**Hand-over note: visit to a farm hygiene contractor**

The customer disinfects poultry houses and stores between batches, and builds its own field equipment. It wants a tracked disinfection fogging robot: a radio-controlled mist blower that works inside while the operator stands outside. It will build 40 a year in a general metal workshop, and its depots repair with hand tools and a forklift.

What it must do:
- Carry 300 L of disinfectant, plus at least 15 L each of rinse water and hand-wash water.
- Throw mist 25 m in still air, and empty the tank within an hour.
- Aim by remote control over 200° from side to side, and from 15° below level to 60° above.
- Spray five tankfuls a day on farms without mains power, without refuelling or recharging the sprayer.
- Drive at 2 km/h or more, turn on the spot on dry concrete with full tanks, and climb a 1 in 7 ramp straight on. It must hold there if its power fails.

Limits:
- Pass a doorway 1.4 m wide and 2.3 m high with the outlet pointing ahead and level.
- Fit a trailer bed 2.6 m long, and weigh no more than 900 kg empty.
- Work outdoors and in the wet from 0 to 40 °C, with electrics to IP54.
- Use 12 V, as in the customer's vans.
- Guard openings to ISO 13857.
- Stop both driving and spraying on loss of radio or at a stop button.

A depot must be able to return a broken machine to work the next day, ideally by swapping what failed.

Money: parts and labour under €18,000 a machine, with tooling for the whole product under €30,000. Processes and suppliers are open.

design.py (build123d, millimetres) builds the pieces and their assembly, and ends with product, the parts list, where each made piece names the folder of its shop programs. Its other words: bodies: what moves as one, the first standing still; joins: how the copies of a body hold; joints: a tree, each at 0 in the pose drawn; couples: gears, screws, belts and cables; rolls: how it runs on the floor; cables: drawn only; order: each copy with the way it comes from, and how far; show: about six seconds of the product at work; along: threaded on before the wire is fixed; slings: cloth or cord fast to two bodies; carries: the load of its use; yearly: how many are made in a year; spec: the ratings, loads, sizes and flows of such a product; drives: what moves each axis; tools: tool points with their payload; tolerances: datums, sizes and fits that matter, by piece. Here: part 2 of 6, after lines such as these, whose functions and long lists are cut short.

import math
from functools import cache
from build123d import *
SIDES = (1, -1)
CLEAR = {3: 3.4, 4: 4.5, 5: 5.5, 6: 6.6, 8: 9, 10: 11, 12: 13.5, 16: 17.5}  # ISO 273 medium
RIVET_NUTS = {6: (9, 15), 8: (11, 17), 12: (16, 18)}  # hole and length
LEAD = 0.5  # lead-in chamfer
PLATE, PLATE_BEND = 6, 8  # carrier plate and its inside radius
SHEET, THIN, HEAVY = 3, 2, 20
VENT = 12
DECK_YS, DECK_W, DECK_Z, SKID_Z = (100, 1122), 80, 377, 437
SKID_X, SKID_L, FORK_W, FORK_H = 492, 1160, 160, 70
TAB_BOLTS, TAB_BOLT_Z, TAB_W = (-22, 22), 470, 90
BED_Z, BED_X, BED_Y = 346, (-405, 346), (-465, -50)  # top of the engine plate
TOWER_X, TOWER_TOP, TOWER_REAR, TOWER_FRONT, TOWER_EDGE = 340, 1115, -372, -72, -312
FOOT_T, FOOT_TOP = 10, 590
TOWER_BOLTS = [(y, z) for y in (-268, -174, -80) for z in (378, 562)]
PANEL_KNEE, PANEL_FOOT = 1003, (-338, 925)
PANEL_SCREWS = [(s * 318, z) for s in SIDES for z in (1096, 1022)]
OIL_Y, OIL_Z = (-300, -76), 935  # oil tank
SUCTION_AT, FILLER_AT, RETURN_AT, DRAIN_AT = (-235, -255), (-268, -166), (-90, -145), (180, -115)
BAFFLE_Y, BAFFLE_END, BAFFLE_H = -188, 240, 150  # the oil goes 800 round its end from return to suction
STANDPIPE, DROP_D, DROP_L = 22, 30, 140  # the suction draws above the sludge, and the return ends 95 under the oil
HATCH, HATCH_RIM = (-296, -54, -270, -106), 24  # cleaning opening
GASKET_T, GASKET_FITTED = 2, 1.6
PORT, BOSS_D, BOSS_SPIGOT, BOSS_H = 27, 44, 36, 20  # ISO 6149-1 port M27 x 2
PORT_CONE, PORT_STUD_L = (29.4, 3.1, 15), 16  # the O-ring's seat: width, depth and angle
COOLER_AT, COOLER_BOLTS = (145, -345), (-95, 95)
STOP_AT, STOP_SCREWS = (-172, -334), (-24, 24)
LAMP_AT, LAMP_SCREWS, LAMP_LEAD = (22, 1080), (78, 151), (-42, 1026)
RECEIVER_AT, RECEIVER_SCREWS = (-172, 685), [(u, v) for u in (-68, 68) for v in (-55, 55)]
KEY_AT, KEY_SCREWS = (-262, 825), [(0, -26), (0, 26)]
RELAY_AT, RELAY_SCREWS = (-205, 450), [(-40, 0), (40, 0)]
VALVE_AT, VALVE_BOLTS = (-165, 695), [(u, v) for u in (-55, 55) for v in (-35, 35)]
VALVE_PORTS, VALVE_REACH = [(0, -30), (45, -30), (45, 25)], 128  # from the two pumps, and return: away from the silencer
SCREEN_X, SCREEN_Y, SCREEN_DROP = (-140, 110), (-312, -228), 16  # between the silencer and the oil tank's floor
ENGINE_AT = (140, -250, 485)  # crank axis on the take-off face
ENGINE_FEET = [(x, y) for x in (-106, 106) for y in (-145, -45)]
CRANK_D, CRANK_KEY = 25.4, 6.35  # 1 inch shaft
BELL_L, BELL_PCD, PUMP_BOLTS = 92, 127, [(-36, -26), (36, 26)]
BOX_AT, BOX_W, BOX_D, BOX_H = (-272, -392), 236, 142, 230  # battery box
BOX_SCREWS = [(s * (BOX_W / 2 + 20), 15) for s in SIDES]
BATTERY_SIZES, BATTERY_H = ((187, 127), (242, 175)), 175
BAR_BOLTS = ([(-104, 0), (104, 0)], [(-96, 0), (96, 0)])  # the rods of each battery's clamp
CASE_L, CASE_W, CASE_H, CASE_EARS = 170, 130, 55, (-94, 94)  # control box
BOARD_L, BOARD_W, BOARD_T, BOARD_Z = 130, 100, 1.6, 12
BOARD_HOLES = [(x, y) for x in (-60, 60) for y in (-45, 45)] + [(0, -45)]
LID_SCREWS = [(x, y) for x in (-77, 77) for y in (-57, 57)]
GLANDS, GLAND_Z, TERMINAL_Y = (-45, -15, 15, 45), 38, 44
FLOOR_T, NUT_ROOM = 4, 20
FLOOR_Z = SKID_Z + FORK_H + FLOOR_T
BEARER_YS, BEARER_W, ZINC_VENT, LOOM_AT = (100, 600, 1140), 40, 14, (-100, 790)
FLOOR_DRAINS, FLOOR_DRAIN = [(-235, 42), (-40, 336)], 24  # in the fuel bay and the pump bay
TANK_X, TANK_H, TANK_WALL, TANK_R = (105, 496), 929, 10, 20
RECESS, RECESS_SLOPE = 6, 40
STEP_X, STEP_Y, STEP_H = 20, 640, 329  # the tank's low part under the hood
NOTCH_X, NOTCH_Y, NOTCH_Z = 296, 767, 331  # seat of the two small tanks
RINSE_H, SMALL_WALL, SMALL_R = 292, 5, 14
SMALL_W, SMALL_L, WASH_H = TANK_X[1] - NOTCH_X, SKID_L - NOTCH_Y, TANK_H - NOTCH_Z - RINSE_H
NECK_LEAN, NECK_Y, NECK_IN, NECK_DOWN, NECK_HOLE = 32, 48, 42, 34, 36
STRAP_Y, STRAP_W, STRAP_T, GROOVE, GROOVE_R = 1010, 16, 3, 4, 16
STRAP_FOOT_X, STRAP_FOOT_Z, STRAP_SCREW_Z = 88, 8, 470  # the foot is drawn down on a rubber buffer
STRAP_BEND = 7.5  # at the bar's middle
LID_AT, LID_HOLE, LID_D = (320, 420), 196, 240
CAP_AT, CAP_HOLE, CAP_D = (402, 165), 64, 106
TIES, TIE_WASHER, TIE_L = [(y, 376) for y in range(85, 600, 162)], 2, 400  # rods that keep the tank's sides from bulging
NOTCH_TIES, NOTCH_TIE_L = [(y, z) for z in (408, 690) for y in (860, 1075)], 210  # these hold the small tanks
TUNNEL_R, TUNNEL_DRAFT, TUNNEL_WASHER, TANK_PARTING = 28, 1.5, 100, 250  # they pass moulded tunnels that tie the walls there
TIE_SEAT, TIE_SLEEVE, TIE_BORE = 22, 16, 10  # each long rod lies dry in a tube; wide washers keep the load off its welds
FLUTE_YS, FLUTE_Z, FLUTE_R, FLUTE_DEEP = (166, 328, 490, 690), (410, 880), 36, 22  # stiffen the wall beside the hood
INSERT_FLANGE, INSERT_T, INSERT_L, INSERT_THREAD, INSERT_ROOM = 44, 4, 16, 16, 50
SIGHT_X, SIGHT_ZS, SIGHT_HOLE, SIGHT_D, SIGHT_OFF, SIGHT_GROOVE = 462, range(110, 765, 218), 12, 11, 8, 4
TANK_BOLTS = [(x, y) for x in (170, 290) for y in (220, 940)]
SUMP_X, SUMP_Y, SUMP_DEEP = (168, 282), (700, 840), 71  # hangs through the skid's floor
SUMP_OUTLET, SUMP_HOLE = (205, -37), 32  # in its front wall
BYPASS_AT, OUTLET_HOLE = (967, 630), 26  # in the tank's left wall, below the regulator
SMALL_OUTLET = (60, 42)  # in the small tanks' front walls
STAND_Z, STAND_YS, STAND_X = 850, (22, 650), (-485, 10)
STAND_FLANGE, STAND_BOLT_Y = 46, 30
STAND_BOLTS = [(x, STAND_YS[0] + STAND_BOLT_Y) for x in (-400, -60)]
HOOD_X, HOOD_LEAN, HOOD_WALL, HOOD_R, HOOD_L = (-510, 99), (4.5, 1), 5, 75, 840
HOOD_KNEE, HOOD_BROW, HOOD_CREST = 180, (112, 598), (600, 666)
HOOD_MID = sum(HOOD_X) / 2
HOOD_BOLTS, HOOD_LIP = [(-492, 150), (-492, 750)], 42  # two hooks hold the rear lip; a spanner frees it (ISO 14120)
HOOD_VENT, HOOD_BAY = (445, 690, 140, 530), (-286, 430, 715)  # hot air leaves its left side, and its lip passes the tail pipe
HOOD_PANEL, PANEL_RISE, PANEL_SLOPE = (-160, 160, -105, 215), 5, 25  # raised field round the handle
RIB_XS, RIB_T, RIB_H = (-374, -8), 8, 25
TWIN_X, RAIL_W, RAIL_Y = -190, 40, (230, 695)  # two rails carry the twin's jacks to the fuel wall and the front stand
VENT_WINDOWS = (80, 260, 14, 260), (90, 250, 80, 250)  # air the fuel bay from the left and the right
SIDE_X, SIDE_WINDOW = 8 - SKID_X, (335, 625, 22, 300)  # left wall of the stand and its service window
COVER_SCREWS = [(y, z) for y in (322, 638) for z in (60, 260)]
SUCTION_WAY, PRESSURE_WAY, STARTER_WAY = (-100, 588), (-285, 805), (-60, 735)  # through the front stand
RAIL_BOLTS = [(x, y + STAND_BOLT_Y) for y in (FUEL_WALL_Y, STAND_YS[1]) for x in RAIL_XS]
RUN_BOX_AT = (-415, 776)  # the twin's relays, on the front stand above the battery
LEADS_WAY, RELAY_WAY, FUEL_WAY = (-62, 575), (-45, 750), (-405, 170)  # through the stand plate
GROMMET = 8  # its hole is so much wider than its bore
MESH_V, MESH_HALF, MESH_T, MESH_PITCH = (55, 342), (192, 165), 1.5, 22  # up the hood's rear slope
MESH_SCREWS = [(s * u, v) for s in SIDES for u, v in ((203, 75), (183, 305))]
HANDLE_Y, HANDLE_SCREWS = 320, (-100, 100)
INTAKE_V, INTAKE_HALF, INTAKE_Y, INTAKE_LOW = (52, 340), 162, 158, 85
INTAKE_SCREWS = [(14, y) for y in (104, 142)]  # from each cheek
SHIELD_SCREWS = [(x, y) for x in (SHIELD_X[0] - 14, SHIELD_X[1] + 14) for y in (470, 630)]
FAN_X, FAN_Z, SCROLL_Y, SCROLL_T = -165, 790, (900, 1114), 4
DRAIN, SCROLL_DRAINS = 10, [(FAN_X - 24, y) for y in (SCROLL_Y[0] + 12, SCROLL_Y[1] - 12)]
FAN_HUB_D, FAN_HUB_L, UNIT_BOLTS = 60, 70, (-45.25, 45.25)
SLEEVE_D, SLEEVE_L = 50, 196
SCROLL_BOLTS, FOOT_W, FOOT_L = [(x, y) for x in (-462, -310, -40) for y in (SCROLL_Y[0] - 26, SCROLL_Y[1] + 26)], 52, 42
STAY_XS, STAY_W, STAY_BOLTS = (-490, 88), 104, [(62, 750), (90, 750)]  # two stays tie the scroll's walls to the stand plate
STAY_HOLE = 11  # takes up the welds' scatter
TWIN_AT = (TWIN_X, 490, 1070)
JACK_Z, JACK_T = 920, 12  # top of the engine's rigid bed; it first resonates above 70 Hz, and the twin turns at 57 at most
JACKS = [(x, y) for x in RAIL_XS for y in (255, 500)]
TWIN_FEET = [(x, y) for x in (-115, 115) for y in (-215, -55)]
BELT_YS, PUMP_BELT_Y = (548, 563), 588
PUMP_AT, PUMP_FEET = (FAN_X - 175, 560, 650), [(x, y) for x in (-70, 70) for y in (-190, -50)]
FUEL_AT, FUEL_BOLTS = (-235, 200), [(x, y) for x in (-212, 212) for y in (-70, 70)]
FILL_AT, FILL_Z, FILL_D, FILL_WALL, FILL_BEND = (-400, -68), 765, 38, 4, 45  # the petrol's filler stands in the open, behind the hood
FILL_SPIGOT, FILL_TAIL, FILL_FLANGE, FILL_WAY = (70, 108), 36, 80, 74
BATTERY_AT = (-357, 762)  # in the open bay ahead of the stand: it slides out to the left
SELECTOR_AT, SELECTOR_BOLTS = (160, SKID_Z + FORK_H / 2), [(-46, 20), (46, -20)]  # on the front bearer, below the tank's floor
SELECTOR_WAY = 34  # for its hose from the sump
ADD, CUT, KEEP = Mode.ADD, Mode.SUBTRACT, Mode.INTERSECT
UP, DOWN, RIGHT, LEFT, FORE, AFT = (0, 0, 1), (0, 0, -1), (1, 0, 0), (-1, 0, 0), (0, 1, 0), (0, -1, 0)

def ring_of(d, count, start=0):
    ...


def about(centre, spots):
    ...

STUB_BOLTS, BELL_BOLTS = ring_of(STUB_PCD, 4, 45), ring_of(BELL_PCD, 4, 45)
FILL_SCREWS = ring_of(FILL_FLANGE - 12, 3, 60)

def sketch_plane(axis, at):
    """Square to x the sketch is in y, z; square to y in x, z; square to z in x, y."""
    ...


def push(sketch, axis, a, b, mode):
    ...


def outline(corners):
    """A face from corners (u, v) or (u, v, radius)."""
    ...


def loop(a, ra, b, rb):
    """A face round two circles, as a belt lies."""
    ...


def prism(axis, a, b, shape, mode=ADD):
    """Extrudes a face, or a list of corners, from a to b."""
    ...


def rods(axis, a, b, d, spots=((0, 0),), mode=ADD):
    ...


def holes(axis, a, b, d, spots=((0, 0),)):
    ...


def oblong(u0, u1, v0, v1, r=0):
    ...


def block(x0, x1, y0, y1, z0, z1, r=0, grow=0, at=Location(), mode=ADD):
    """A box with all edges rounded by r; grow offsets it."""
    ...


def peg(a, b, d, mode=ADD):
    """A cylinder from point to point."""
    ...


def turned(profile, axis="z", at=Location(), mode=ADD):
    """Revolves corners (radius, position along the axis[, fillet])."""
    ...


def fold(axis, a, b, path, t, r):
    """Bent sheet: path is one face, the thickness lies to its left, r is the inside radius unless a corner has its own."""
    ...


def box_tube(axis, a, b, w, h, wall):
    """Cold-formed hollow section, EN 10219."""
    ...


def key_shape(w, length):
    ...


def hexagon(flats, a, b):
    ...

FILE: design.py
def make_tower_tie():
    half = TOWER_X - FOOT_T
    with BuildPart() as part:
        box_tube("x", -half, half, 40, 40, 3)
        holes("y", 0, 20, VENT, [(s * (half - 50), 0) for s in SIDES])
    return part.part


# ---------------------------------------------------------------- tower

def tower_plate(screws):
    start = TOWER_REAR + PLATE + PLATE_BEND
    with BuildPart() as part:
        prism("x", 0, PLATE,
              [(start, TOWER_TOP), (start, PANEL_KNEE - 3), (PANEL_FOOT[0] + 3, PANEL_FOOT[1], 200), (TOWER_EDGE, 800, 400),
               (TOWER_EDGE, BED_Z + 4, 10),
                              (BED_Y[1], BED_Z + 4, 10), (BED_Y[1], FOOT_TOP, 100), (TOWER_FRONT, 760, 100), (TOWER_FRONT, TOWER_TOP)])
        fold("z", PANEL_KNEE + 4, TOWER_TOP, [(-48, TOWER_REAR), (PLATE, TOWER_REAR), (PLATE, start + 10)], PLATE, PLATE_BEND)
        holes("x", 0, PLATE, CLEAR[10], TOWER_BOLTS)
        holes("y", TOWER_REAR, TOWER_REAR + PLATE, 6, [(x - TOWER_X, z) for x, z in PANEL_SCREWS if x > 0])
        for d, spots in screws:
            holes("x", 0, PLATE, CLEAR[d], spots)
    return part.part


def make_right_tower_plate():
    return tower_plate([(5, about(RECEIVER_AT, RECEIVER_SCREWS) + about(KEY_AT, KEY_SCREWS) + about(RELAY_AT, RELAY_SCREWS))])


def make_left_tower_plate():
    with BuildPart() as part:
        add(mirror(tower_plate([(8, about(VALVE_AT, VALVE_BOLTS))]), Plane.YZ, mode=Mode.PRIVATE))
    return part.part


def make_oil_trough():
    high = TOWER_TOP - PLATE - OIL_Z
    with BuildPart() as part:
        fold("x", -TOWER_X, TOWER_X, [(OIL_Y[0], high), (OIL_Y[0], 0), (OIL_Y[1], 0), (OIL_Y[1], high)], SHEET, 4)
        holes("z", 0, SHEET, BOSS_SPIGOT + 0.3, [SUCTION_AT, DRAIN_AT])
    return part.part


def make_oil_baffle():
    with BuildPart() as part:
        prism("y", -THIN / 2, THIN / 2, [(-TOWER_X, 6), (6 - TOWER_X, 0), (BAFFLE_END, 0), (BAFFLE_END, BAFFLE_H, 20), (-TOWER_X, BAFFLE_H)])
    return part.part


def hatch(grow):
    x0, x1, y0, y1 = HATCH
    return oblong(x0 - grow, x1 + grow, y0 - grow, y1 + grow, 12)


def hatch_screws():
    (x0, y0, _), _, (x1, y1, _), _ = hatch(HATCH_RIM / 2)
    return [(x0 + k * (x1 - x0) / 4, y) for k in range(5) for y in (y0, y1)] + [(x, (y0 + y1) / 2) for x in (x0, x1)]


def make_oil_cover():
    with BuildPart() as part:
        prism("z", 0, SHEET, hatch(HATCH_RIM))
        holes("z", 0, SHEET, BOSS_SPIGOT + 0.3, [FILLER_AT, RETURN_AT])
        holes("z", 0, SHEET, CLEAR[6], hatch_screws())
    return part.part


def make_oil_gasket():  # drawn free: the cover squeezes it by a fifth
    with BuildPart() as part:
        prism("z", 0, GASKET_T, hatch(HATCH_RIM))
        prism("z", 0, GASKET_T, hatch(0), CUT)
        holes("z", 0, GASKET_T, CLEAR[6], hatch_screws())
    return part.part


def make_drop_pipe():  # its mitre faces the baffle's free end
    with BuildPart() as part:
        rods("z", -DROP_L - DROP_D, 0, DROP_D)
        holes("z", -DROP_L - DROP_D, 0, DROP_D - 2 * THIN)
        split(bisect_by=Plane(origin=(0, 0, -DROP_L), z_dir=(-1, 0, 1)))
    return part.part


def make_oil_tank_lid():
    shoulder, tongue = TOWER_REAR + PLATE + PLATE_BEND + 1, TOWER_X - 52
    with BuildPart() as part:
        prism("z", -PLATE, 0,
              [(-TOWER_X, TOWER_FRONT), (-TOWER_X, shoulder), (-tongue, shoulder), (-tongue, TOWER_REAR + 1), (tongue, TOWER_REAR + 1),
               (tongue, shoulder), (TOWER_X, shoulder), (TOWER_X, TOWER_FRONT)])
        prism("z", -PLATE, 0, hatch(0), CUT)
        holes("z", -PLATE, 0, 6, hatch_screws())
        holes("z", -PLATE, 0, CLEAR[8], about(COOLER_AT, [(x, 0) for x in COOLER_BOLTS]))
        holes("z", -PLATE, 0, CLEAR[5], about(STOP_AT, [(x, 0) for x in STOP_SCREWS]))
        holes("z", -PLATE, 0, 14, [STOP_AT])  # the stop button's lead
    return part.part


def port_cone():
    """Corners of the O-ring's seat, from the port's face down to the thread."""
    (wide, deep, angle), r = PORT_CONE, PORT / 2
    narrow = wide / 2 - deep * math.tan(math.radians(angle))
    return [(wide / 2, 0), (narrow, -deep), (r, r - narrow - deep)]


def oil_boss(reach):
    r, R, spigot = PORT / 2, BOSS_D / 2, BOSS_SPIGOT / 2
    with BuildPart() as part:
        turned([(r, -reach), (spigot - LEAD, -reach), (spigot, LEAD - reach), (spigot, 0), (R, 0), (R, BOSS_H - 1), (R - 1, BOSS_H),
                *((radius, BOSS_H + z) for radius, z in port_cone())])
    return part.part


def make_oil_boss():
    return oil_boss(SHEET)


def make_suction_boss():  # the strainer screws into its inner end
    return oil_boss(STANDPIPE)


def make_silencer_screen():
    left, right = SCREEN_X
    with BuildPart() as part:
        fold("y", *SCREEN_Y, [(right + 36, 0), (right + 16, 0), (right, -SCREEN_DROP), (left, -SCREEN_DROP), (left - 16, 0), (left - 36, 0)], THIN, 2)
    return part.part


def make_heat_shield():
    with BuildPart() as part:
        fold("y", -55, 55, [(200, -150), (0, 0), (-35, 0)], SHEET, 4)
    return part.part


def make_tower_panel():
    half = TOWER_X + PLATE
    with BuildPart() as part:
        fold("x", -half, half, [(PANEL_FOOT[0] - TOWER_REAR, PANEL_FOOT[1]), (0, PANEL_KNEE), (0, TOWER_TOP)], SHEET, 4)
        holes("y", -SHEET, 0, CLEAR[6], PANEL_SCREWS + about(LAMP_AT, [(x, 0) for x in LAMP_SCREWS]))
        holes("y", -SHEET, 0, 6 + GROMMET, [LAMP_LEAD])  # the lamp's lead
    return part.part


def make_battery_box():
    x, y = BOX_W / 2, BOX_D / 2
    with BuildPart() as part:
        fold("z", THIN + 3, BOX_H - THIN, [(-x, y - THIN), (-x, -y), (x, -y), (x, y - THIN)], THIN, 2)
        prism("y", -y, THIN - y, oblong(4 - x, x - 4, 0, 10))
        fold("y", -25, 55, [(x - THIN, 20), (x - THIN, 0), (x + 32, 0)], THIN, 2)
        fold("y", -25, 55, [(-x - 32, 0), (THIN - x, 0), (THIN - x, 20)], THIN, 2)
        prism("x", -x, x, [(y, BOX_H - 8), (y, BOX_H), (y - 8, BOX_H)], CUT)  # clears the lid's bend
        holes("z", 0, THIN, CLEAR[6], BOX_SCREWS)
    return part.part


def make_battery_box_lid():
    x, y = BOX_W / 2, BOX_D / 2
    with BuildPart() as part:
        fold("x", -x, x, [(y, 5), (y, BOX_H), (-y, BOX_H)], THIN, 2)
        prism("y", y - THIN, y, oblong(-85, 85, -10, 210, 8), CUT)  # way for the leads
    return part.part


def battery_clamp(w, d, bolts):
    hook = lambda half: [(half + SHEET, -18), (half + SHEET, SHEET), (-half - SHEET, SHEET), (-half - SHEET, -18)]
    with BuildPart() as part:
        prism("z", 0, SHEET, oblong(bolts[0][0] - 10, bolts[1][0] + 10, -12, 12, 6))
        fold("x", -20, 20, hook(d / 2), SHEET, 3)
        fold("y", -44, -20, hook(w / 2), SHEET, 3)
        holes("z", 0, SHEET, CLEAR[6], bolts)
    return part.part


def make_carrier_battery_clamp():
    return battery_clamp(*BATTERY_SIZES[0], BAR_BOLTS[0])


def make_sprayer_battery_clamp():
    return battery_clamp(*BATTERY_SIZES[1][::-1], BAR_BOLTS[1])


def poles(w, d):
    return [(s * (w / 2 - 25), d / 2 - 22) for s in SIDES]


@cache
def make_battery(w, d):
    with BuildPart() as part:
        prism("z", 0, BATTERY_H, oblong(-w / 2, w / 2, -d / 2, d / 2, 8))
        fillet(part.edges().group_by(Axis.Z)[-1], 4)
        rods("z", BATTERY_H, BATTERY_H + 18, 17, poles(w, d))
    return part.part


# ---------------------------------------------------------------- drive engine and hydraulics

def crank_room(length):
    holes("y", -length, 0, 30.1)
    holes("y", -length, 20 - length, 60.2)


@cache
def make_engine_block():
    base, lean = BED_Z - ENGINE_AT[2], Rot(0, 25, 0)
    with BuildPart() as part:
        prism("y", -175, -8, oblong(-88, 88, base + 10, 105, 40))
        rods("y", -8, 0, 150)
        prism("z", base, base + 20, oblong(-122, 122, -165, -25, 14))
        block(-235, -60, -145, -55, -45, 45, at=lean)  # cylinder
        for k in range(7):
            block(-210 + 16 * k, -204 + 16 * k, -165, -35, -62, 62, at=lean)
        block(-272, -235, -150, -50, -52, 52, 14, at=lean)  # rocker cover
        rods("y", -175, -45, 70, [(118, 20)])  # starter
        rods("y", -150, -70, 40, [(150, -20)])
        block(85, 160, -172, -132, -72, -20, 4)  # regulator
        peg((70, -95, -80), (128, -95, -55), 26)  # oil filler
        block(-175, -95, -200, -140, 118, 160, 6)  # carburettor
        holes("z", base, base + 20, CLEAR[10], ENGINE_FEET)
        holes("y", -20, 0, 8, BELL_BOLTS)
        crank_room(120)
    return part.part


def make_engine_cowl():
    with BuildPart() as part:
        turned([(0, -175), (134, -175), (134, -268, 22), (112, -268), (96, -320, 10), (0, -320)], "y")  # blower housing and recoil starter
        prism("y", -262, -175, [(-150, 20, 20), (-110, -70), (100, -70), (160, 60, 20), (140, 150, 25), (-60, 150, 30), (-150, 100, 20)])
        with BuildSketch(sketch_plane("y", -320)) as grille:
            for r in (46, 60, 74):
                for start in (104, 224, 344):
                    with BuildLine(mode=Mode.PRIVATE) as arc:
                        CenterArc((0, 0), r, start, 92)
                    SlotArc(arc.edges()[0], 7)
        push(grille.sketch, "y", -320, -310, CUT)
        rods("y", -324, -320, 62)
        rods("y", -275, -262, 13, ring_of(244, 4, 40))  # screws of the recoil starter
        block(-104, 10, -274, -260, 136, 148, 2)  # throttle and choke bracket
        block(-92, -70, -296, -270, 139, 145, 2)
        with Locations(*[Rot(0, 100 - k * 12, 0) * Pos(106, -291, 0) for k in range(22)]):
            Box(20, 30, 8, mode=CUT)
        peg((-95, -285, 25), (-140, -285, 50), 26)  # starter grip
        block(-14, 14, -14, 14, -52, 52, 9, at=Pos(-146, -285, 53) * Rot(0, 30, 0))
        block(-52, 165, -268, -25, 165, 278, 22)  # fuel tank
        block(-56, 169, -272, -21, 250, 262, 5)
        block(-42, 155, -256, -35, 240, 305, 26)
        block(-20, 120, -220, -60, 100, 175)
        rods("z", 300, 322, 48, [(38, -160)])  # filler cap
        rods("z", 322, 364, 68, [(38, -160)])
        rods("z", 324, 360, 10, about((38, -160), ring_of(66, 10)))
        block(-282, -108, -272, -150, 162, 255, 20)  # air cleaner
        block(-290, -100, -278, -144, 240, 312, 24)
        with Locations(*[Pos(-245 + 26 * k, -277, 272) * Rot(0, -25, 0) for k in range(4)]):
            Box(6, 8, 44, mode=CUT)
        block(-256, -168, -270, -202, 62, 180, 16)
        block(-185, -120, -250, -205, 80, 120)
        block(-255, -62, -135, 5, 205, 345, 22)  # silencer in its guard
        block(-200, -150, -160, -100, 215, 260)
        with Locations(*[(-223 + 22 * k, -65, 345) for k in range(7)]):
            Box(10, 94, 12, mode=CUT)
        add(make_engine_block(), mode=CUT)
        crank_room(120)
    return part.part


@cache
def make_crankshaft(length):  # with its key
    r = CRANK_D / 2
    with BuildPart() as part:
        turned([(0, -119.9), (30, -119.9), (30, -100.1), (15, -100.1), (15, 10), (r, 10), (r, length - 1), (r - 1, length), (0, length)],
               "y")
        prism("z", 8, r + 2.8, [(u, v + (length + 10) / 2, k) for u, v, k in key_shape(CRANK_KEY, length - 16)])
    return part.part


def make_bell_housing():
    with BuildPart() as part:
        turned([(42, 0), (75, 0), (75, 10), (50, 10), (50, BELL_L - 14), (56, BELL_L - 14), (56, BELL_L), (16, BELL_L), (16, BELL_L - 14),
                (42, BELL_L - 14)], "y")
        holes("y", 0, 10, CLEAR[8], BELL_BOLTS)
        holes("y", BELL_L - 14, BELL_L, 8, PUMP_BOLTS)
    return part.part


def make_coupling():
    with BuildPart() as part:
        turned([(CRANK_D / 2, 10), (28, 10), (28, 40), (32, 40), (32, 54), (28, 54), (28, 76), (6, 76), (6, 52), (CRANK_D / 2, 52)], "y")
        block(-CRANK_KEY / 2, CRANK_KEY / 2, 10, 52, 0, CRANK_D / 2 + 3, mode=CUT)
        block(-2, 2, 52, 76, 0, 7.8, mode=CUT)
    return part.part


def make_oil_pump():
    with BuildPart() as part:
        rods("y", -5, 0, 32)
        prism("y", 0, 14, oblong(-46, 46, -38, 38, 10))
        for y in (14, 80):
            prism("y", y, y + 58, oblong(-27, 27, -42, 42, 20))
            rods("z", 35, 60, 22, [(0, y + 29)])  # pressure ports
        prism("y", 14, 142, oblong(-24, 24, -38, 38, 18))
        rods("x", -55, -20, 32, [(76, 0)])  # suction port
        holes("y", 0, 14, CLEAR[8], PUMP_BOLTS)
        holes("y", -5, 40, 12.1)
        holes("y", 40, 60, 30.2)
    return part.part


def make_oil_pump_shaft():
    with BuildPart() as part:
        turned([(0, -38), (6, -38), (6, -16), (9, -16), (9, -6), (6, -6), (6, 40.1), (15, 40.1), (15, 59.9), (0, 59.9)], "y")
        block(-2, 2, -36, -18, 0, 7.6)
    return part.part


def make_valve_block():
    with BuildPart() as part:
        block(0, 110, -70, 70, -50, 50, 3)
        for z in (-25, 25):
            rods("y", -125, 80, 42, [(70, z)])  # coils
        rods("z", -68, -50, 22, [(x, y) for x in (40, 85) for y in (-22, 22)])  # to the motors
        rods("z", -68, -50, 16, [(x, 55) for x in (40, 85)])  # to the brakes
        rods("x", 110, VALVE_REACH, 22, VALVE_PORTS)
        holes("x", 0, 16, 8, VALVE_BOLTS)
    return part.part


def port_stud():
    """ISO 6149-3, with its O-ring as it lies in the cone."""
    turned([(0, 0), *port_cone(), (PORT / 2, -PORT_STUD_L), (0, -PORT_STUD_L)])
    hexagon(36, 0, 12)


def make_ball_valve():
    with BuildPart() as part:
        port_stud()
        rods("z", 12, 62, 38)
        hexagon(32, 62, 74)
        rods("z", 74, 95, 26)
        peg((0, 0, 36), (0, -32, 36), 12)
        block(-8, 8, -35, -30, 28, 110, 2)
        holes("z", -PORT_STUD_L, 95, 19)
    return part.part


def make_drain_plug():
    with BuildPart() as part:
        port_stud()
    return part.part


def make_suction_strainer():
    with BuildPart() as part:
        turned([(0, -PORT_STUD_L), (PORT / 2, -PORT_STUD_L), (PORT / 2, 0), (32, 0), (32, 62, 3), (0, 62)])
        hexagon(24, 62, 72)
        holes("z", -PORT_STUD_L, 5, 20)
        holes("z", 5, 57, 58)
        with Locations(*[Rot(0, 0, 30 * k) * Pos(30, 0, 31) for k in range(12)]):
            Box(8, 10, 46, mode=CUT)
    return part.part


def make_oil_breather():
    with BuildPart() as part:
        port_stud()
        turned([(0, 12), (14, 12), (14, 62), (25, 62), (25, 100, 10), (0, 100)])
    return part.part


def make_return_filter():
    with BuildPart() as part:
        port_stud()
        turned([(0, 12), (36, 12), (36, 50, 8), (0, 50)])
        peg((0, 0, 30), (0, -58, 30), 24)
    return part.part


def make_oil_cooler():
    w, h = 145, 218
    with BuildPart() as part:
        block(34 - w, w - 34, -26, 26, 14, h - 14)  # core
        with Locations(*[(0, -26, 24 + 12 * k) for k in range(15)]):
            Box(2 * w - 72, 16, 6, mode=CUT)
        for s in SIDES:
            block(s * (w - 18) - 18, s * (w - 18) + 18, -31, 31, 16, h - 12, 4)  # header tanks
        for z in (0, h - 16):
            block(30 - w, w - 30, -31, 31, z, z + 16, 2)
        for s in SIDES:  # fixing slots in the corners
            for z in (8, h - 8):
                prism("y", -31, -25, loop((s * (w - 48), z), 4, (s * (w - 38), z), 4), CUT)
        prism("y", 26, 70, oblong(-115, 115, 10, h - 6, 14))  # fan shroud
        rods("y", 70, 95, 186, [(0, h / 2)])
        rods("y", 95, 125, 90, [(0, h / 2)])
        holes("z", 0, 14, 8, [(x, 0) for x in COOLER_BOLTS])
    return part.part


def make_cooler_elbow():
    with BuildPart() as part:
        hexagon(27, 0, 14)
        rods("z", 14, 32, 18)
        with Locations((0, 0, 32)):
            Sphere(11)
        peg((0, 0, 32), (30, 0, 32), 18)
        peg((30, 0, 32), (62, 0, 32), 25)
    return part.part


def make_thermostat():
    with BuildPart() as part:
        hexagon(27, 0, 22)
        block(-16, 16, -16, 16, 22, 58, 3)
        peg((0, 0, 44), (30, 0, 44), 16)
    return part.part


# ---------------------------------------------------------------- electrics

def make_stop_box():
    with BuildPart() as part:
        prism("z", 0, 32, oblong(-36, 36, -36, 36, 6))
        holes("z", 0, 12, 5, [(x, 0) for x in STOP_SCREWS])
    return part.part


def make_stop_box_lid():
    with BuildPart() as part:
        prism("z", 32, 58, oblong(-37, 37, -37, 37, 6))
        fillet(part.edges().group_by(Axis.Z)[-1], 3)
    return part.part


def make_stop_button():
    with BuildPart() as part:
        turned([(0, 58), (13, 58), (13, 76), (20, 76), (20, 92, 8), (0, 94)])
    return part.part


LAMP_HEAD = Pos(8, -42, -18) * Rot(18, 0, 0)


def make_work_lamp():
    with BuildPart() as part:
        prism("y", -3, 0, oblong(-20, LAMP_SCREWS[1] + 12, -12, 12, 6))
        block(-8, 24, -30, -3, -12, 8)
        block(-56, 56, -18, 14, -54, 54, 9, at=LAMP_HEAD)
        block(-46, 46, -19, -14, -44, 44, at=LAMP_HEAD, mode=CUT)
        holes("y", -3, 0, CLEAR[6], [(x, 0) for x in LAMP_SCREWS])
    return part.part


def make_lamp_lens():
    with BuildPart() as part:
        block(-46, 46, -18, -14, -44, 44, at=LAMP_HEAD)
    return part.part


def make_receiver():
    with BuildPart() as part:
        block(-58, 0, -82, 82, -85, 85, 8)
        block(-44, -38, -84, 84, -87, 87, 2)
        rods("z", -100, -85, 20, [(-28, 40)])
        rods("z", 85, 190, 9, [(-28, 50)])  # aerial
        holes("x", -12, 0, 5, RECEIVER_SCREWS)
    return part.part


def make_key_switch():
    with BuildPart() as part:
        block(-44, 0, -36, 36, -44, 44, 4)
        rods("y", -42, -36, 20, [(-22, -10)])
        block(-24, -20, -62, -42, -21, 1, 1.5)
        holes("x", -12, 0, 5, KEY_SCREWS)
    return part.part


def make_relay_box():
    with BuildPart() as part:
        block(-32, 0, -58, 58, -48, 48, 5)
        block(-34, -24, -60, 60, -50, 50, 4)  # lid
        holes("x", -12, 0, 5, RELAY_SCREWS)
    return part.part


def make_control_box():
    x, y = CASE_L / 2, CASE_W / 2
    with BuildPart() as part:
        prism("z", 0, CASE_H, oblong(-x, x, -y, y, 8))
        prism("z", 3, CASE_H, oblong(3 - x, x - 3, 3 - y, y - 3, 5), CUT)
        prism("z", 0, 4, oblong(CASE_EARS[0] - 9, CASE_EARS[1] + 9, -12, 12, 6))
        rods("z", 3, CASE_H, 13, LID_SCREWS)
        rods("z", 3, BOARD_Z, 7, BOARD_HOLES)
        for s in SIDES:
            rods("y", s * y, s * (y + 18), 21, [(u, GLAND_Z) for u in GLANDS])  # cable glands
        holes("y", -y - 18, y + 18, 11, [(u, GLAND_Z) for u in GLANDS])
        holes("z", 0, 4, CLEAR[6], [(u, 0) for u in CASE_EARS])
        holes("z", CASE_H - 12, CASE_H, 4, LID_SCREWS)
        holes("z", 4, BOARD_Z, 3, BOARD_HOLES)
    return part.part


def make_control_box_lid():
    with BuildPart() as part:
        prism("z", 0, 4, oblong(-CASE_L / 2, CASE_L / 2, -CASE_W / 2, CASE_W / 2, 8))
        holes("z", 0, 4, CLEAR[4], LID_SCREWS)
    return part.part


def make_controller_board():
    with BuildPart() as part:
        prism("z", 0, BOARD_T, oblong(-BOARD_L / 2, BOARD_L / 2, -BOARD_W / 2, BOARD_W / 2))
        holes("z", 0, BOARD_T, 3.2, BOARD_HOLES)
    return part.part


# ---------------------------------------------------------------- skid

FLOOR_BOLTS = SCROLL_BOLTS + about(PUMP_AT, PUMP_FEET) + about(FUEL_AT, FUEL_BOLTS) + [(STRAP_FOOT_X, STRAP_Y)]
BATTERY_RODS = about(BATTERY_AT, [(v, u) for u, v in BAR_BOLTS[1]])
SELECTOR_SCREWS = about(SELECTOR_AT, SELECTOR_BOLTS)


def fork_tube(side):
    wall, middle = (side * (FORK_W / 2 - 3), side * FORK_W / 2), side * (SKID_X - FORK_W / 2)
    with BuildPart() as part:
        box_tube("y", 0, SKID_L, FORK_W, FORK_H, 3)
        holes("x", *wall, RIVET_NUTS[12][0], [(y + dy, TAB_BOLT_Z - SKID_Z - FORK_H / 2) for y in DECK_YS for dy in TAB_BOLTS])
        if side > 0:
            holes("x", *wall, RIVET_NUTS[6][0], [(STRAP_Y, STRAP_SCREW_Z - SKID_Z - FORK_H / 2)])
        else:  # room for the nuts under the floor
            holes("z", 0, FORK_H / 2, NUT_ROOM, [(x - middle, y) for x, y in FLOOR_BOLTS + BATTERY_RODS if abs(x - middle) < FORK_W / 2])
    return part.part


def make_right_fork_tube():
    return fork_tube(1)


def make_left_fork_tube():
    return fork_tube(-1)


def make_skid_bearer():
    half = SKID_X - FORK_W
    with BuildPart() as part:
        box_tube("x", -half, half, BEARER_W, FORK_H, 3)
        holes("z", -FORK_H / 2, 0, ZINC_VENT, [(s * (half - 25), 0) for s in SIDES])  # vents for the zinc bath
    return part.part


def make_front_bearer():  # carries the selector valve
    with BuildPart() as part:
        add(make_skid_bearer())
        holes("y", -BEARER_W / 2, BEARER_W / 2, SELECTOR_WAY, [(SELECTOR_AT[0], 0)])
        holes("y", 0, BEARER_W / 2, RIVET_NUTS[6][0], about((SELECTOR_AT[0], 0), SELECTOR_BOLTS))
        holes("z", 0, FORK_H / 2, NUT_ROOM, [(x, y - BEARER_YS[2]) for x, y in SCROLL_BOLTS[3::2]])
    return part.part


def make_skid_floor():
    with BuildPart() as part:
        prism("z", -FLOOR_T, 0, oblong(SIDE_X, -SIDE_X, 0, SKID_L, 10))
        holes("z", -FLOOR_T, 0, INSERT_ROOM, TANK_BOLTS)
        holes("z", -FLOOR_T, 0, RIVET_NUTS[8][0], FLOOR_BOLTS)
        holes("z", -FLOOR_T, 0, RIVET_NUTS[6][0], BATTERY_RODS)
        holes("z", -FLOOR_T, 0, 24 + GROMMET, [LOOM_AT])
        holes("z", -FLOOR_T, 0, FLOOR_DRAIN, FLOOR_DRAINS + SCROLL_DRAINS)
        for y in (400, 780):  # the front one passes the tank's sump
            prism("z", -FLOOR_T, 0, oblong(150, 300, y - 110, y + 110, 40), CUT)
    return part.part


def stand_frame(bolts, left=STAND_X[0]):
    high = STAND_Z - FLOOR_T - FLOOR_Z
    with BuildPart() as part:
        fold("x", left, STAND_X[1], [(FLOOR_T, 0), (FLOOR_T, high - FLOOR_T), (STAND_FLANGE, high - FLOOR_T)], FLOOR_T, 5)
        holes("z", high - FLOOR_T, high, CLEAR[8], [(x, STAND_BOLT_Y) for x, _ in bolts])
    return part.part


def make_rear_stand():
    with BuildPart() as part:
        add(stand_frame(STAND_BOLTS))
        for window in (oblong(-350, -35, 255, 292, 12), oblong(-350, -35, 45, 215, 25)):
            prism("y", 0, FLOOR_T, window, CUT)
        holes("y", 0, FLOOR_T, FILL_WAY, [(FILL_AT[0], FILL_Z - FLOOR_Z)])
    return part.part


def make_front_stand():  # closes the belts' bay
    axis = (FAN_X, FAN_Z - FLOOR_Z)
    with BuildPart() as part:
        add(stand_frame(RAIL_BOLTS[2:]))
        holes("y", 0, FLOOR_T, CLEAR[5], about((RUN_BOX_AT[0], RUN_BOX_AT[1] - FLOOR_Z), RELAY_SCREWS))
        holes("y", 0, FLOOR_T, 44, [axis])
        holes("y", 0, FLOOR_T, CLEAR[10], about(axis, [(x, 0) for x in UNIT_BOLTS]))
        for bore, (x, z) in ((30, SUCTION_WAY), (14, PRESSURE_WAY), (24, STARTER_WAY)):
            holes("y", 0, FLOOR_T, bore + GROMMET, [(x, z - FLOOR_Z)])
    return part.part

def make_stand_side():
    with BuildPart() as part:
        prism("x", 0, FLOOR_T, oblong(STAND_YS[0] + FLOOR_T, STAND_YS[1], 0, SIDE_WINDOW[3] + 22))
        for window in (SIDE_WINDOW, VENT_WINDOWS[0]):
            prism("x", 0, FLOOR_T, oblong(*window, 15), CUT)
        holes("x", 0, FLOOR_T, 4, COVER_SCREWS)
    return part.part


def make_belt_cover():
    y0, y1, z0, z1 = SIDE_WINDOW
    with BuildPart() as part:
        prism("x", -THIN, 0, oblong(y0 - 23, y1 + 23, z0 - 14, z1 + 20, 8))
        for z in range(z0 + 150, z1, 18):
            prism("x", -THIN, 0, loop((y0 + 20, z), 4, (y0 + 170, z), 4), CUT)  # airs the belts and the pump
        holes("x", -THIN, 0, CLEAR[4], COVER_SCREWS)
    return part.part


def make_stand_gusset():  # a wall across two bearers, which braces all three stands
    with BuildPart() as part:
        prism("x", 0, SHEET, oblong(STAND_YS[0], STAND_YS[1] + FLOOR_T, 0, SIDE_WINDOW[3] + 22))
        prism("x", 0, SHEET, oblong(*VENT_WINDOWS[1], 15), CUT)
    return part.part


def make_fuel_wall():  # the middle stand
    return stand_frame(RAIL_BOLTS[:2], SIDE_X + FLOOR_T)


def make_shaft_guard():
    with BuildPart() as part:
        rods("z", 0, SLEEVE_L, SLEEVE_D)
        holes("z", 0, SLEEVE_L, SLEEVE_D - 2 * THIN)
    return part.part


CHEEK_XS = [HOOD_MID + s * INTAKE_HALF - THIN / 2 for s in SIDES]
SHROUD_SCREWS = SHIELD_SCREWS + [spot for x in CHEEK_XS for spot in about((x, 0), INTAKE_SCREWS)]
STAY_SPOTS = [(edge + s * x, y) for edge, s in zip(STAY_XS, SIDES) for x, y in STAY_BOLTS]


def make_stand_plate():
    with BuildPart() as part:
        prism("z", -FLOOR_T, 0, oblong(HOOD_X[0] + 8, HOOD_X[1] - 8, 6, HOOD_L - 6, 65))
        ear = FILL_FLANGE / 2 + 4  # for the fuel neck
        prism("z", -FLOOR_T, 0, loop(FILL_AT, ear, (FILL_AT[0], 2 * ear), ear))
        holes("z", -FLOOR_T, 0, FILL_D + 2, [FILL_AT])
        holes("z", -FLOOR_T, 0, 5, about(FILL_AT, FILL_SCREWS))
        prism("z", -FLOOR_T, 0, oblong(FAN_X - 80, FAN_X + 70, BELT_YS[0] - 25, PUMP_BELT_Y + 20, 15), CUT)  # belts
        holes("z", -FLOOR_T, 0, 24 + GROMMET, [LEADS_WAY])
        holes("z", -FLOOR_T, 0, 14 + GROMMET, [RELAY_WAY, FUEL_WAY])
        holes("z", -FLOOR_T, 0, CLEAR[8], STAND_BOLTS + RAIL_BOLTS)
        holes("z", -FLOOR_T, 0, STAY_HOLE, STAY_SPOTS)
        holes("z", -FLOOR_T, 0, CLEAR[16], JACKS)
        holes("z", -FLOOR_T, 0, CLEAR[6], HOOD_BOLTS)
        holes("z", -FLOOR_T, 0, 5, SHROUD_SCREWS)
    return part.part


def make_stand_rib():  # its rear end hooks over the hood's lip
    heel, toe, gap = HOOD_LIP + 2, RAIL_Y[0], HOOD_WALL + 1
    with BuildPart() as part:
        prism("x", -RIB_T / 2, RIB_T / 2,
              [(heel, 0), (toe, 0), (toe, RIB_H), (heel - 20, RIB_H, 5), (heel - 20, gap + 3), (heel - 14, gap), (heel, gap)])
    return part.part


def make_engine_rail():
    with BuildPart() as part:
        prism("y", *RAIL_Y, oblong(-RAIL_W / 2, RAIL_W / 2, -RIB_H / 2, RIB_H / 2))
        holes("z", -RIB_H, RIB_H, 16, [(0, y) for _, y in JACKS[:2]])
        holes("z", -RIB_H, RIB_H, CLEAR[8], [(0, y) for _, y in RAIL_BOLTS[::2]])
    return part.part


def make_engine_bed():
    (x0, y0), (x1, y1) = JACKS[0], JACKS[-1]
    with BuildPart() as part:
        prism("z", -JACK_T, 0, oblong(x0 - 20, x1 + 20, y0 - 20, y1 + 20, 15))
        prism("z", -JACK_T, 0, oblong(TWIN_X - 90, TWIN_X + 90, y0 + 20, y1 - 35, 25), CUT)
        holes("z", -JACK_T, 0, CLEAR[16], JACKS)
        holes("z", -JACK_T, 0, 8, about(TWIN_AT, TWIN_FEET))
    return part.part


# ---------------------------------------------------------------- tanks
# A rotational moulding is its outer body less the same body one wall further in.

def strap_groove(x1, y, top, w):
    band = (y - STRAP_W / 2 - GROOVE_R - 1, y + STRAP_W / 2 + GROOVE_R + 1)
    block(x1 - GROOVE, x1 + 40, *band, -50, 1000, GROOVE_R, w, mode=CUT)
    if top:
        block(-50, 600, *band, top - GROOVE, top + 40, GROOVE_R, w, mode=CUT)
        block(-60, 60, *band, -10, 40, GROOVE_R, w, at=Pos(x1, 0, top) * Rot(0, 45, 0), mode=CUT)


def tank_seats(face, out, spots, r, deep, slope, w):
    """Round hollows in a side wall."""
    run, floor = 1 / math.tan(math.radians(slope)), r + w * math.tan(math.radians(slope / 2))
    for y, z in spots:
        turned([(0, -out * (deep + w)), (floor, -out * (deep + w), 3 + w), (floor + (deep + w + 1) * run, out), (0, out)], "x", Pos(face, y, z), CUT)


def capsule(r, a, b, w):
    """Profile of a rod with round ends, grown by w."""
    return [(0, a - w), (r + w, a - w, r + w - 1), (r + w, b + w, r + w - 1), (0, b + w)]


def sharp_edges(part):
    """Edges whose two faces aren't tangent."""
    normals = {}
    for face in part.faces():
        for edge in face.edges():
            normals.setdefault(edge, []).append(face.normal_at(edge @ 0.5))
    return [edge for edge, pair in normals.items() if len(pair) == 2 and pair[0].dot(pair[1]) < 0.99]


@cache
def tank_body(w=0):
    x0, x1 = TANK_X
    with BuildPart() as blank:
        block(x0, x1, 0, SKID_L, 0, TANK_H)
        block(STEP_X, x0 + 50, 0, STEP_Y, 0, STEP_H)
        block(NOTCH_X, x1, NOTCH_Y, SKID_L, NOTCH_Z, TANK_H, mode=CUT)
        hollow = [e for e in blank.edges() if e.is_interior]
        fillet(hollow, SMALL_R - 2)
        fillet(sharp_edges(blank.part), TANK_R)
    with BuildPart() as window:
        with BuildSketch(sketch_plane("x", x1 - RECESS - w)):
            add(outline([(96, 494, 20), (337, 422, 25), (337, 694, 150), (96, 780, 20)]))
            if w:
                offset(amount=w * math.tan(math.radians(RECESS_SLOPE / 2)))
        extrude(amount=RECESS + w + 1, taper=RECESS_SLOPE - 90)
        fillet(window.edges().group_by(Axis.X)[0], 6 + w)
    with BuildPart() as part:
        add(offset(blank.part, -w, mode=Mode.PRIVATE) if w else blank.part)
        add(window.part, mode=CUT)
        tank_seats(x0, -1, TIES, TIE_SEAT, RECESS, 45, w)
        tank_seats(x1, 1, TIES, TIE_SEAT, RECESS, 45, w)
        tunnel = [(TUNNEL_R + w + abs(x - TANK_PARTING) * math.tan(math.radians(TUNNEL_DRAFT)), x) for x in (x0 - 1, TANK_PARTING, NOTCH_X + 1)]
        for y, z in NOTCH_TIES:
            turned([(0, x0 - 1), *tunnel, (0, NOTCH_X + 1)], "x", Pos(0, y, z), CUT)
        turned(capsule(12, 40, NOTCH_Y - 30, w), "y", Pos(x1 + 10, 0, NOTCH_Z), CUT)  # waist line
        block(x1 - RECESS, x1 + 60, 375, 465, -60, 98, 24, w, mode=CUT)  # foot recess
        block(405, x1 + 60, -60, RECESS, -60, 55, 24, w, mode=CUT)  # recess in the rear corner
        fillet(sharp_edges(part.part), 12 - w)
        for y in FLUTE_YS:
            turned(capsule(FLUTE_R, *FLUTE_Z, w), "z", Pos(x0 + FLUTE_DEEP - FLUTE_R, y, 0), CUT)
        fillet(sharp_edges(part.part), 12 - w)
        block(*SUMP_X, *SUMP_Y, -SUMP_DEEP, 60, 14, -w)
        fillet(sharp_edges(part.part), 4 + w)
        strap_groove(x1, STRAP_Y, TANK_H, w)
        block(SIGHT_X - 20, SIGHT_X + 20, -40, SIGHT_GROOVE, -50, 1000, 9, w, mode=CUT)  # the sight tube's groove
    return part.part


def make_main_tank():
    top, left = (TANK_H - 20, TANK_H), (TANK_X[0], TANK_X[0] + 20)
    with BuildPart() as part:
        add(tank_body())
        add(tank_body(TANK_WALL), mode=CUT)
        holes("z", *top, LID_HOLE, [LID_AT])
        holes("z", *top, CAP_HOLE, [CAP_AT])
        holes("x", *TANK_X, TIE_SLEEVE, TIES)
        holes("y", 0, SIGHT_GROOVE + TANK_WALL + 1, SIGHT_HOLE, [(SIGHT_X, z) for z in SIGHT_ZS])
        holes("z", 0, TANK_WALL + 1, OUTLET_HOLE, TANK_BOLTS)
        holes("x", *left, OUTLET_HOLE, [BYPASS_AT])
        holes("y", SUMP_Y[1] - TANK_WALL - 1, SUMP_Y[1], SUMP_HOLE, [SUMP_OUTLET])
    return part.part


def make_long_tie_sleeve():
    length = TANK_X[1] - TANK_X[0] - 2 * RECESS
    with BuildPart() as part:
        rods("z", 0, length, TIE_SLEEVE)
        holes("z", 0, length, TIE_BORE)
    return part.part


def neck_seat(high):
    """On a small tank's slanted facet, z along the filler neck."""
    return Pos(SMALL_W - NECK_IN, NECK_Y, high - NECK_DOWN) * Rot(0, NECK_LEAN, 0)


@cache
def small_tank_body(high, upper, w=0):
    with BuildPart() as part:
        block(0, SMALL_W, 0, SMALL_L, 0, high, SMALL_R, -w)
        block(-120, 120, -100, 44, 0, 100, 8, w, at=neck_seat(high), mode=CUT)
        if upper:  # room for the lower tank's cap
            block(SMALL_W - 78, SMALL_W + 60, -60, NECK_Y + 44, -60, 66, 25, w, mode=CUT)
        fillet(sharp_edges(part.part), 7 - w)
        strap_groove(SMALL_W, STRAP_Y - NOTCH_Y, high * upper, w)
    return part.part


def small_tank(high, upper):
    ties = about((-NOTCH_Y, -NOTCH_Z - RINSE_H * upper), NOTCH_TIES[2:] if upper else NOTCH_TIES[:2])
    with BuildPart() as part:
        add(small_tank_body(high, upper))
        add(small_tank_body(high, upper, SMALL_WALL), mode=CUT)
        peg(*((neck_seat(high) * Pos(0, 0, z)).position for z in (1, -SMALL_WALL - 1)), NECK_HOLE, CUT)
        holes("y", SMALL_L - SMALL_WALL - 1, SMALL_L, OUTLET_HOLE, [SMALL_OUTLET])
        holes("x", 0, SMALL_WALL + 1, OUTLET_HOLE, ties)
    return part.part


def make_rinse_tank():
    return small_tank(RINSE_H, False)


def make_wash_tank():
    return small_tank(WASH_H, True)


@cache
def make_filler_neck():
    with BuildPart() as part:
        turned([(15, -SMALL_WALL), (NECK_HOLE / 2, -SMALL_WALL), (NECK_HOLE / 2, 0), (30, 0), (30, 4), (27, 6), (27, 58), (24, 58),
                (24, 72), (20, 72), (20, 8), (15, 4)])
    return part.part


def make_filler_cap():
    with BuildPart() as part:
        turned([(24, 59), (31, 59), (31, 78, 4), (0, 78), (0, 72), (24, 72)])
        rods("z", 60, 74, 4, ring_of(62, 12))
    return part.part


def make_tank_outlet():
    with BuildPart() as part:
        turned([(6.5, -SMALL_WALL), (OUTLET_HOLE / 2, -SMALL_WALL), (OUTLET_HOLE / 2, 0), (20, 0), (20, 5), (9.5, 7), (9.5, 30), (6.5, 30)])
    return part.part


def make_sump_outlet():
    r = SUMP_HOLE / 2
    with BuildPart() as part:
        turned([(10.5, -TANK_WALL), (r, -TANK_WALL), (r, 0), (21, 0), (21, 5), (12.5, 7), (12.5, 36), (10.5, 36)])
    return part.part


def make_wash_tap():
    with BuildPart() as part:
        turned([(0, -SMALL_WALL), (OUTLET_HOLE / 2, -SMALL_WALL), (OUTLET_HOLE / 2, 0), (20, 0), (20, 5), (11, 7), (11, 44), (0, 44)])
        rods("x", -34, 20, 16, [(0, 32)])
        block(20, 26, -22, 22, 27, 37, 2)
    return part.part


def make_tank_insert():  # closed end; its flange is welded to the outer wall
    with BuildPart() as part:
        rods("z", -INSERT_T, 0, INSERT_FLANGE)
        rods("z", 0, INSERT_L, OUTLET_HOLE)
        holes("z", -INSERT_T, INSERT_THREAD - INSERT_T, 8)
    return part.part


def lid_ring(d, hole):
    with BuildPart() as part:
        rods("z", 0, 26, d)
        rods("z", -TANK_WALL, 0, hole)
        holes("z", -TANK_WALL, 26, hole - 16)
    return part.part


def make_lid_ring():
    with BuildPart() as part:
        add(lid_ring(LID_D, LID_HOLE))
        turned([(0, -190), (80, -190), (LID_HOLE / 2 - 5, 0), (LID_HOLE / 2 - 8, 0), (77, -187), (0, -187)])  # fill basket
        holes("z", -190, -187, 14, ring_of(110, 12) + ring_of(55, 6))
    return part.part


def make_cap_ring():
    return lid_ring(CAP_D, CAP_HOLE)


def make_tank_lid():
    r = LID_D / 2
    with BuildPart() as part:
        turned([(r, 6), (r + 8, 6), (r + 8, 44, 6), (50, 70), (20, 72), (20, 100), (27, 100), (27, 134, 5), (0, 134), (0, 66), (48, 65),
                (r - 4, 40), (r - 4, 26), (r, 26)])
        rods("z", 8, 40, 8, ring_of(2 * r + 17, 24))
    return part.part


def make_tank_cap():
    r = CAP_D / 2
    with BuildPart() as part:
        turned([(r, 6), (r + 5, 6), (r + 5, 48, 6), (0, 52), (0, 46), (r - 4, 42), (r - 4, 26), (r, 26)])
        rods("z", 8, 42, 6, ring_of(2 * r + 11, 18))
    return part.part


def make_sight_tube():
    with BuildPart() as part:
        rods("z", 8, TANK_H - 16, SIGHT_D, [(0, -SIGHT_OFF)])
        holes("z", 14, TANK_H - 16, SIGHT_D - 3, [(0, -SIGHT_OFF)])
        holes("y", -SIGHT_OFF, 0, 5, [(0, z) for z in SIGHT_ZS[::3]])
    return part.part


def make_sight_clip():
    with BuildPart() as part:
        block(-10, 10, -2 * SIGHT_OFF, 0, -11, 11, 2)
        rods("y", 0, TANK_WALL, SIGHT_HOLE)
        holes("z", -11, 11, SIGHT_D, [(0, -SIGHT_OFF)])
    return part.part


def make_sight_fitting():
    with BuildPart() as part:
        add(make_sight_clip())
        holes("y", -SIGHT_OFF, TANK_WALL, 5)
    return part.part


def strap_path():
    """The strap's inner face, from the foot on the floor over the tanks to the skid's side."""
    top = TANK_H - GROOVE
    return [(STRAP_FOOT_X - 14, STRAP_FOOT_Z), (TANK_X[0], STRAP_FOOT_Z, 6), (TANK_X[0], top, STRAP_BEND - STRAP_T / 2),
            (SKID_X, top, STRAP_BEND - STRAP_T / 2), (SKID_X, STRAP_SCREW_Z - FLOOR_Z - 14)]


def make_tank_strap():
    with BuildPart() as part:
        fold("y", -STRAP_W / 2, STRAP_W / 2, strap_path(), STRAP_T, 0)
        holes("z", STRAP_FOOT_Z, STRAP_FOOT_Z + STRAP_T, CLEAR[8], [(STRAP_FOOT_X, 0)])
        holes("x", SKID_X, SKID_X + STRAP_T, CLEAR[6], [(0, STRAP_SCREW_Z - FLOOR_Z)])
    return part.part


# ---------------------------------------------------------------- hood

HOOD_SLOPE = math.degrees(math.atan2(HOOD_BROW[0], HOOD_BROW[1] - HOOD_KNEE))
HOOD_RISE = math.degrees(math.atan2(HOOD_CREST[1] - HOOD_BROW[1], HOOD_CREST[0] - HOOD_BROW[0]))
MESH_SEAT = Pos(0, 0, HOOD_KNEE) * Rot(90 - HOOD_SLOPE, 0, 0)  # y up the slope, z out of it
HOOD_TOP = Pos(0, HANDLE_Y, HOOD_BROW[1] + (HANDLE_Y - HOOD_BROW[0]) * math.tan(math.radians(HOOD_RISE))) * Rot(HOOD_RISE, 0, 0)
HANDLE_SEAT = HOOD_TOP * Pos(0, 0, PANEL_RISE)
VENT_SEAT = Pos(HOOD_X[0] - HOOD_MID, 0, 0) * Rot(0, HOOD_LEAN[0], 0) * Plane((0, 0, 0), AFT, LEFT).location  # x aft, y up the left side
VENT_WINDOW = oblong(-HOOD_VENT[1], -HOOD_VENT[0], *HOOD_VENT[2:], 30)
HOOD_OPENING = oblong(-258, 258, HOOD_LIP, HOOD_L - 46, 45) + [(-258, HOOD_BAY[2], 10), (HOOD_BAY[0], HOOD_BAY[2], 10),
                                                               (*HOOD_BAY[:2], 10), (-258, HOOD_BAY[1], 10)]
MESH_WINDOW = [(-MESH_HALF[0], MESH_V[0], 25), (MESH_HALF[0], MESH_V[0], 25), (MESH_HALF[1], MESH_V[1], 25), (-MESH_HALF[1], MESH_V[1], 25)]


@cache
def hood_body(w=0):
    half, (left, right) = (HOOD_X[1] - HOOD_X[0]) / 2, (800 * math.tan(math.radians(lean)) for lean in HOOD_LEAN)
    side = outline([(0, -100), (HOOD_L, -100), (HOOD_L, HOOD_CREST[1], 85), (*HOOD_CREST, 600), (*HOOD_BROW, 120), (0, HOOD_KNEE, 180)])
    side = offset(side, -w, mode=Mode.PRIVATE) if w else side
    with BuildPart() as scoop:  # hollow in the right shoulder
        turned([(0, -w), (75 + w, -w, 74 + w), (75 + w, 470 + w, 74 + w), (0, 470 + w)], "y")
    with BuildPart() as panel:
        with BuildSketch(Plane.XY.offset(PANEL_RISE - w)):
            add(outline(oblong(*HOOD_PANEL, 40)))
            if w:
                offset(amount=-w * math.tan(math.radians(PANEL_SLOPE / 2)))
        extrude(amount=PANEL_RISE + 1, dir=DOWN, taper=PANEL_SLOPE - 90)
        fillet(panel.edges().group_by(Axis.Z)[-1], 12 - w)
    with BuildPart() as part:
        prism("x", -half, half, side)
        prism("y", -10, HOOD_L + 10, [(w - half, 0), (half - w, 0), (half - w - right, 800), (w - half + left, 800)], KEEP)
        flanks = [f for f in part.faces() if abs(f.normal_at().X) > 0.9]
        fillet([e for f in flanks for e in f.edges() if e.bounding_box().max.Z > 1], HOOD_R - w)
        if w:
            split(bisect_by=Plane.XY.offset(w))
        fillet(part.edges().group_by(Axis.Z)[0], 10 - w)
        add(Pos(half + 8, 300, 625) * Rot(3, 0, 4) * scoop.part, mode=CUT)
        fillet(sharp_edges(part.part), 12 - w)
        add(HOOD_TOP * panel.part)
        fillet(sharp_edges(part.part), 12 + w)
    return part.part


def make_hood():
    with BuildPart() as window:
        prism("z", -HOOD_WALL - 2, 2, MESH_WINDOW)
        rods("z", -HOOD_WALL - 2, 2, CLEAR[5], MESH_SCREWS)
    with BuildPart() as grip:
        rods("z", -HOOD_WALL - 2, 2, CLEAR[6], [(x, 0) for x in HANDLE_SCREWS])
    with BuildPart() as vent:
        prism("z", -HOOD_WALL - 2, 2, VENT_WINDOW)
    with BuildPart() as part:
        add(hood_body())
        add(hood_body(HOOD_WALL), mode=CUT)
        prism("z", 0, HOOD_WALL + 1, HOOD_OPENING, CUT)
        holes("z", 0, HOOD_WALL + 0.5, RIVET_NUTS[6][0], [(x - HOOD_MID, y) for x, y in HOOD_BOLTS])
        add([MESH_SEAT * window.part, HANDLE_SEAT * grip.part, VENT_SEAT * vent.part], mode=CUT)
    return part.part


def make_hood_mesh():
    (v0, v1), (wide, narrow), step = MESH_V, MESH_HALF, MESH_PITCH
    reach = lambda v: wide + (narrow - wide) * (v - v0) / (v1 - v0)
    rows = [(k, v0 + 6 + k * step / 2) for k in range(int((v1 - v0) * 2 / step))]
    spots = [(u, v) for k, v in rows for u in ((n + k % 2 / 2) * step for n in range(-9, 9)) if abs(u) < reach(v) - 4]
    with BuildPart() as part:
        prism("z", 0, MESH_T, [(-wide - 22, v0 - 14, 10), (wide + 22, v0 - 14, 10), (narrow + 24, v1 + 8, 10), (-narrow - 24, v1 + 8, 10)])
        holes("z", 0, MESH_T, CLEAR[5], MESH_SCREWS)
        with Locations(*spots):
            Box(12, 12, 4 * MESH_T, rotation=(0, 0, 45), mode=CUT)
    return part.part


def make_hood_handle():
    with BuildPart() as part:
        fold("y", -11, 11, [(-115, 0), (-78, 0), (-52, 38), (52, 38), (78, 0), (115, 0)], 11, 14)
        holes("z", 0, 9, 6, [(x, 0) for x in HANDLE_SCREWS])
    return part.part
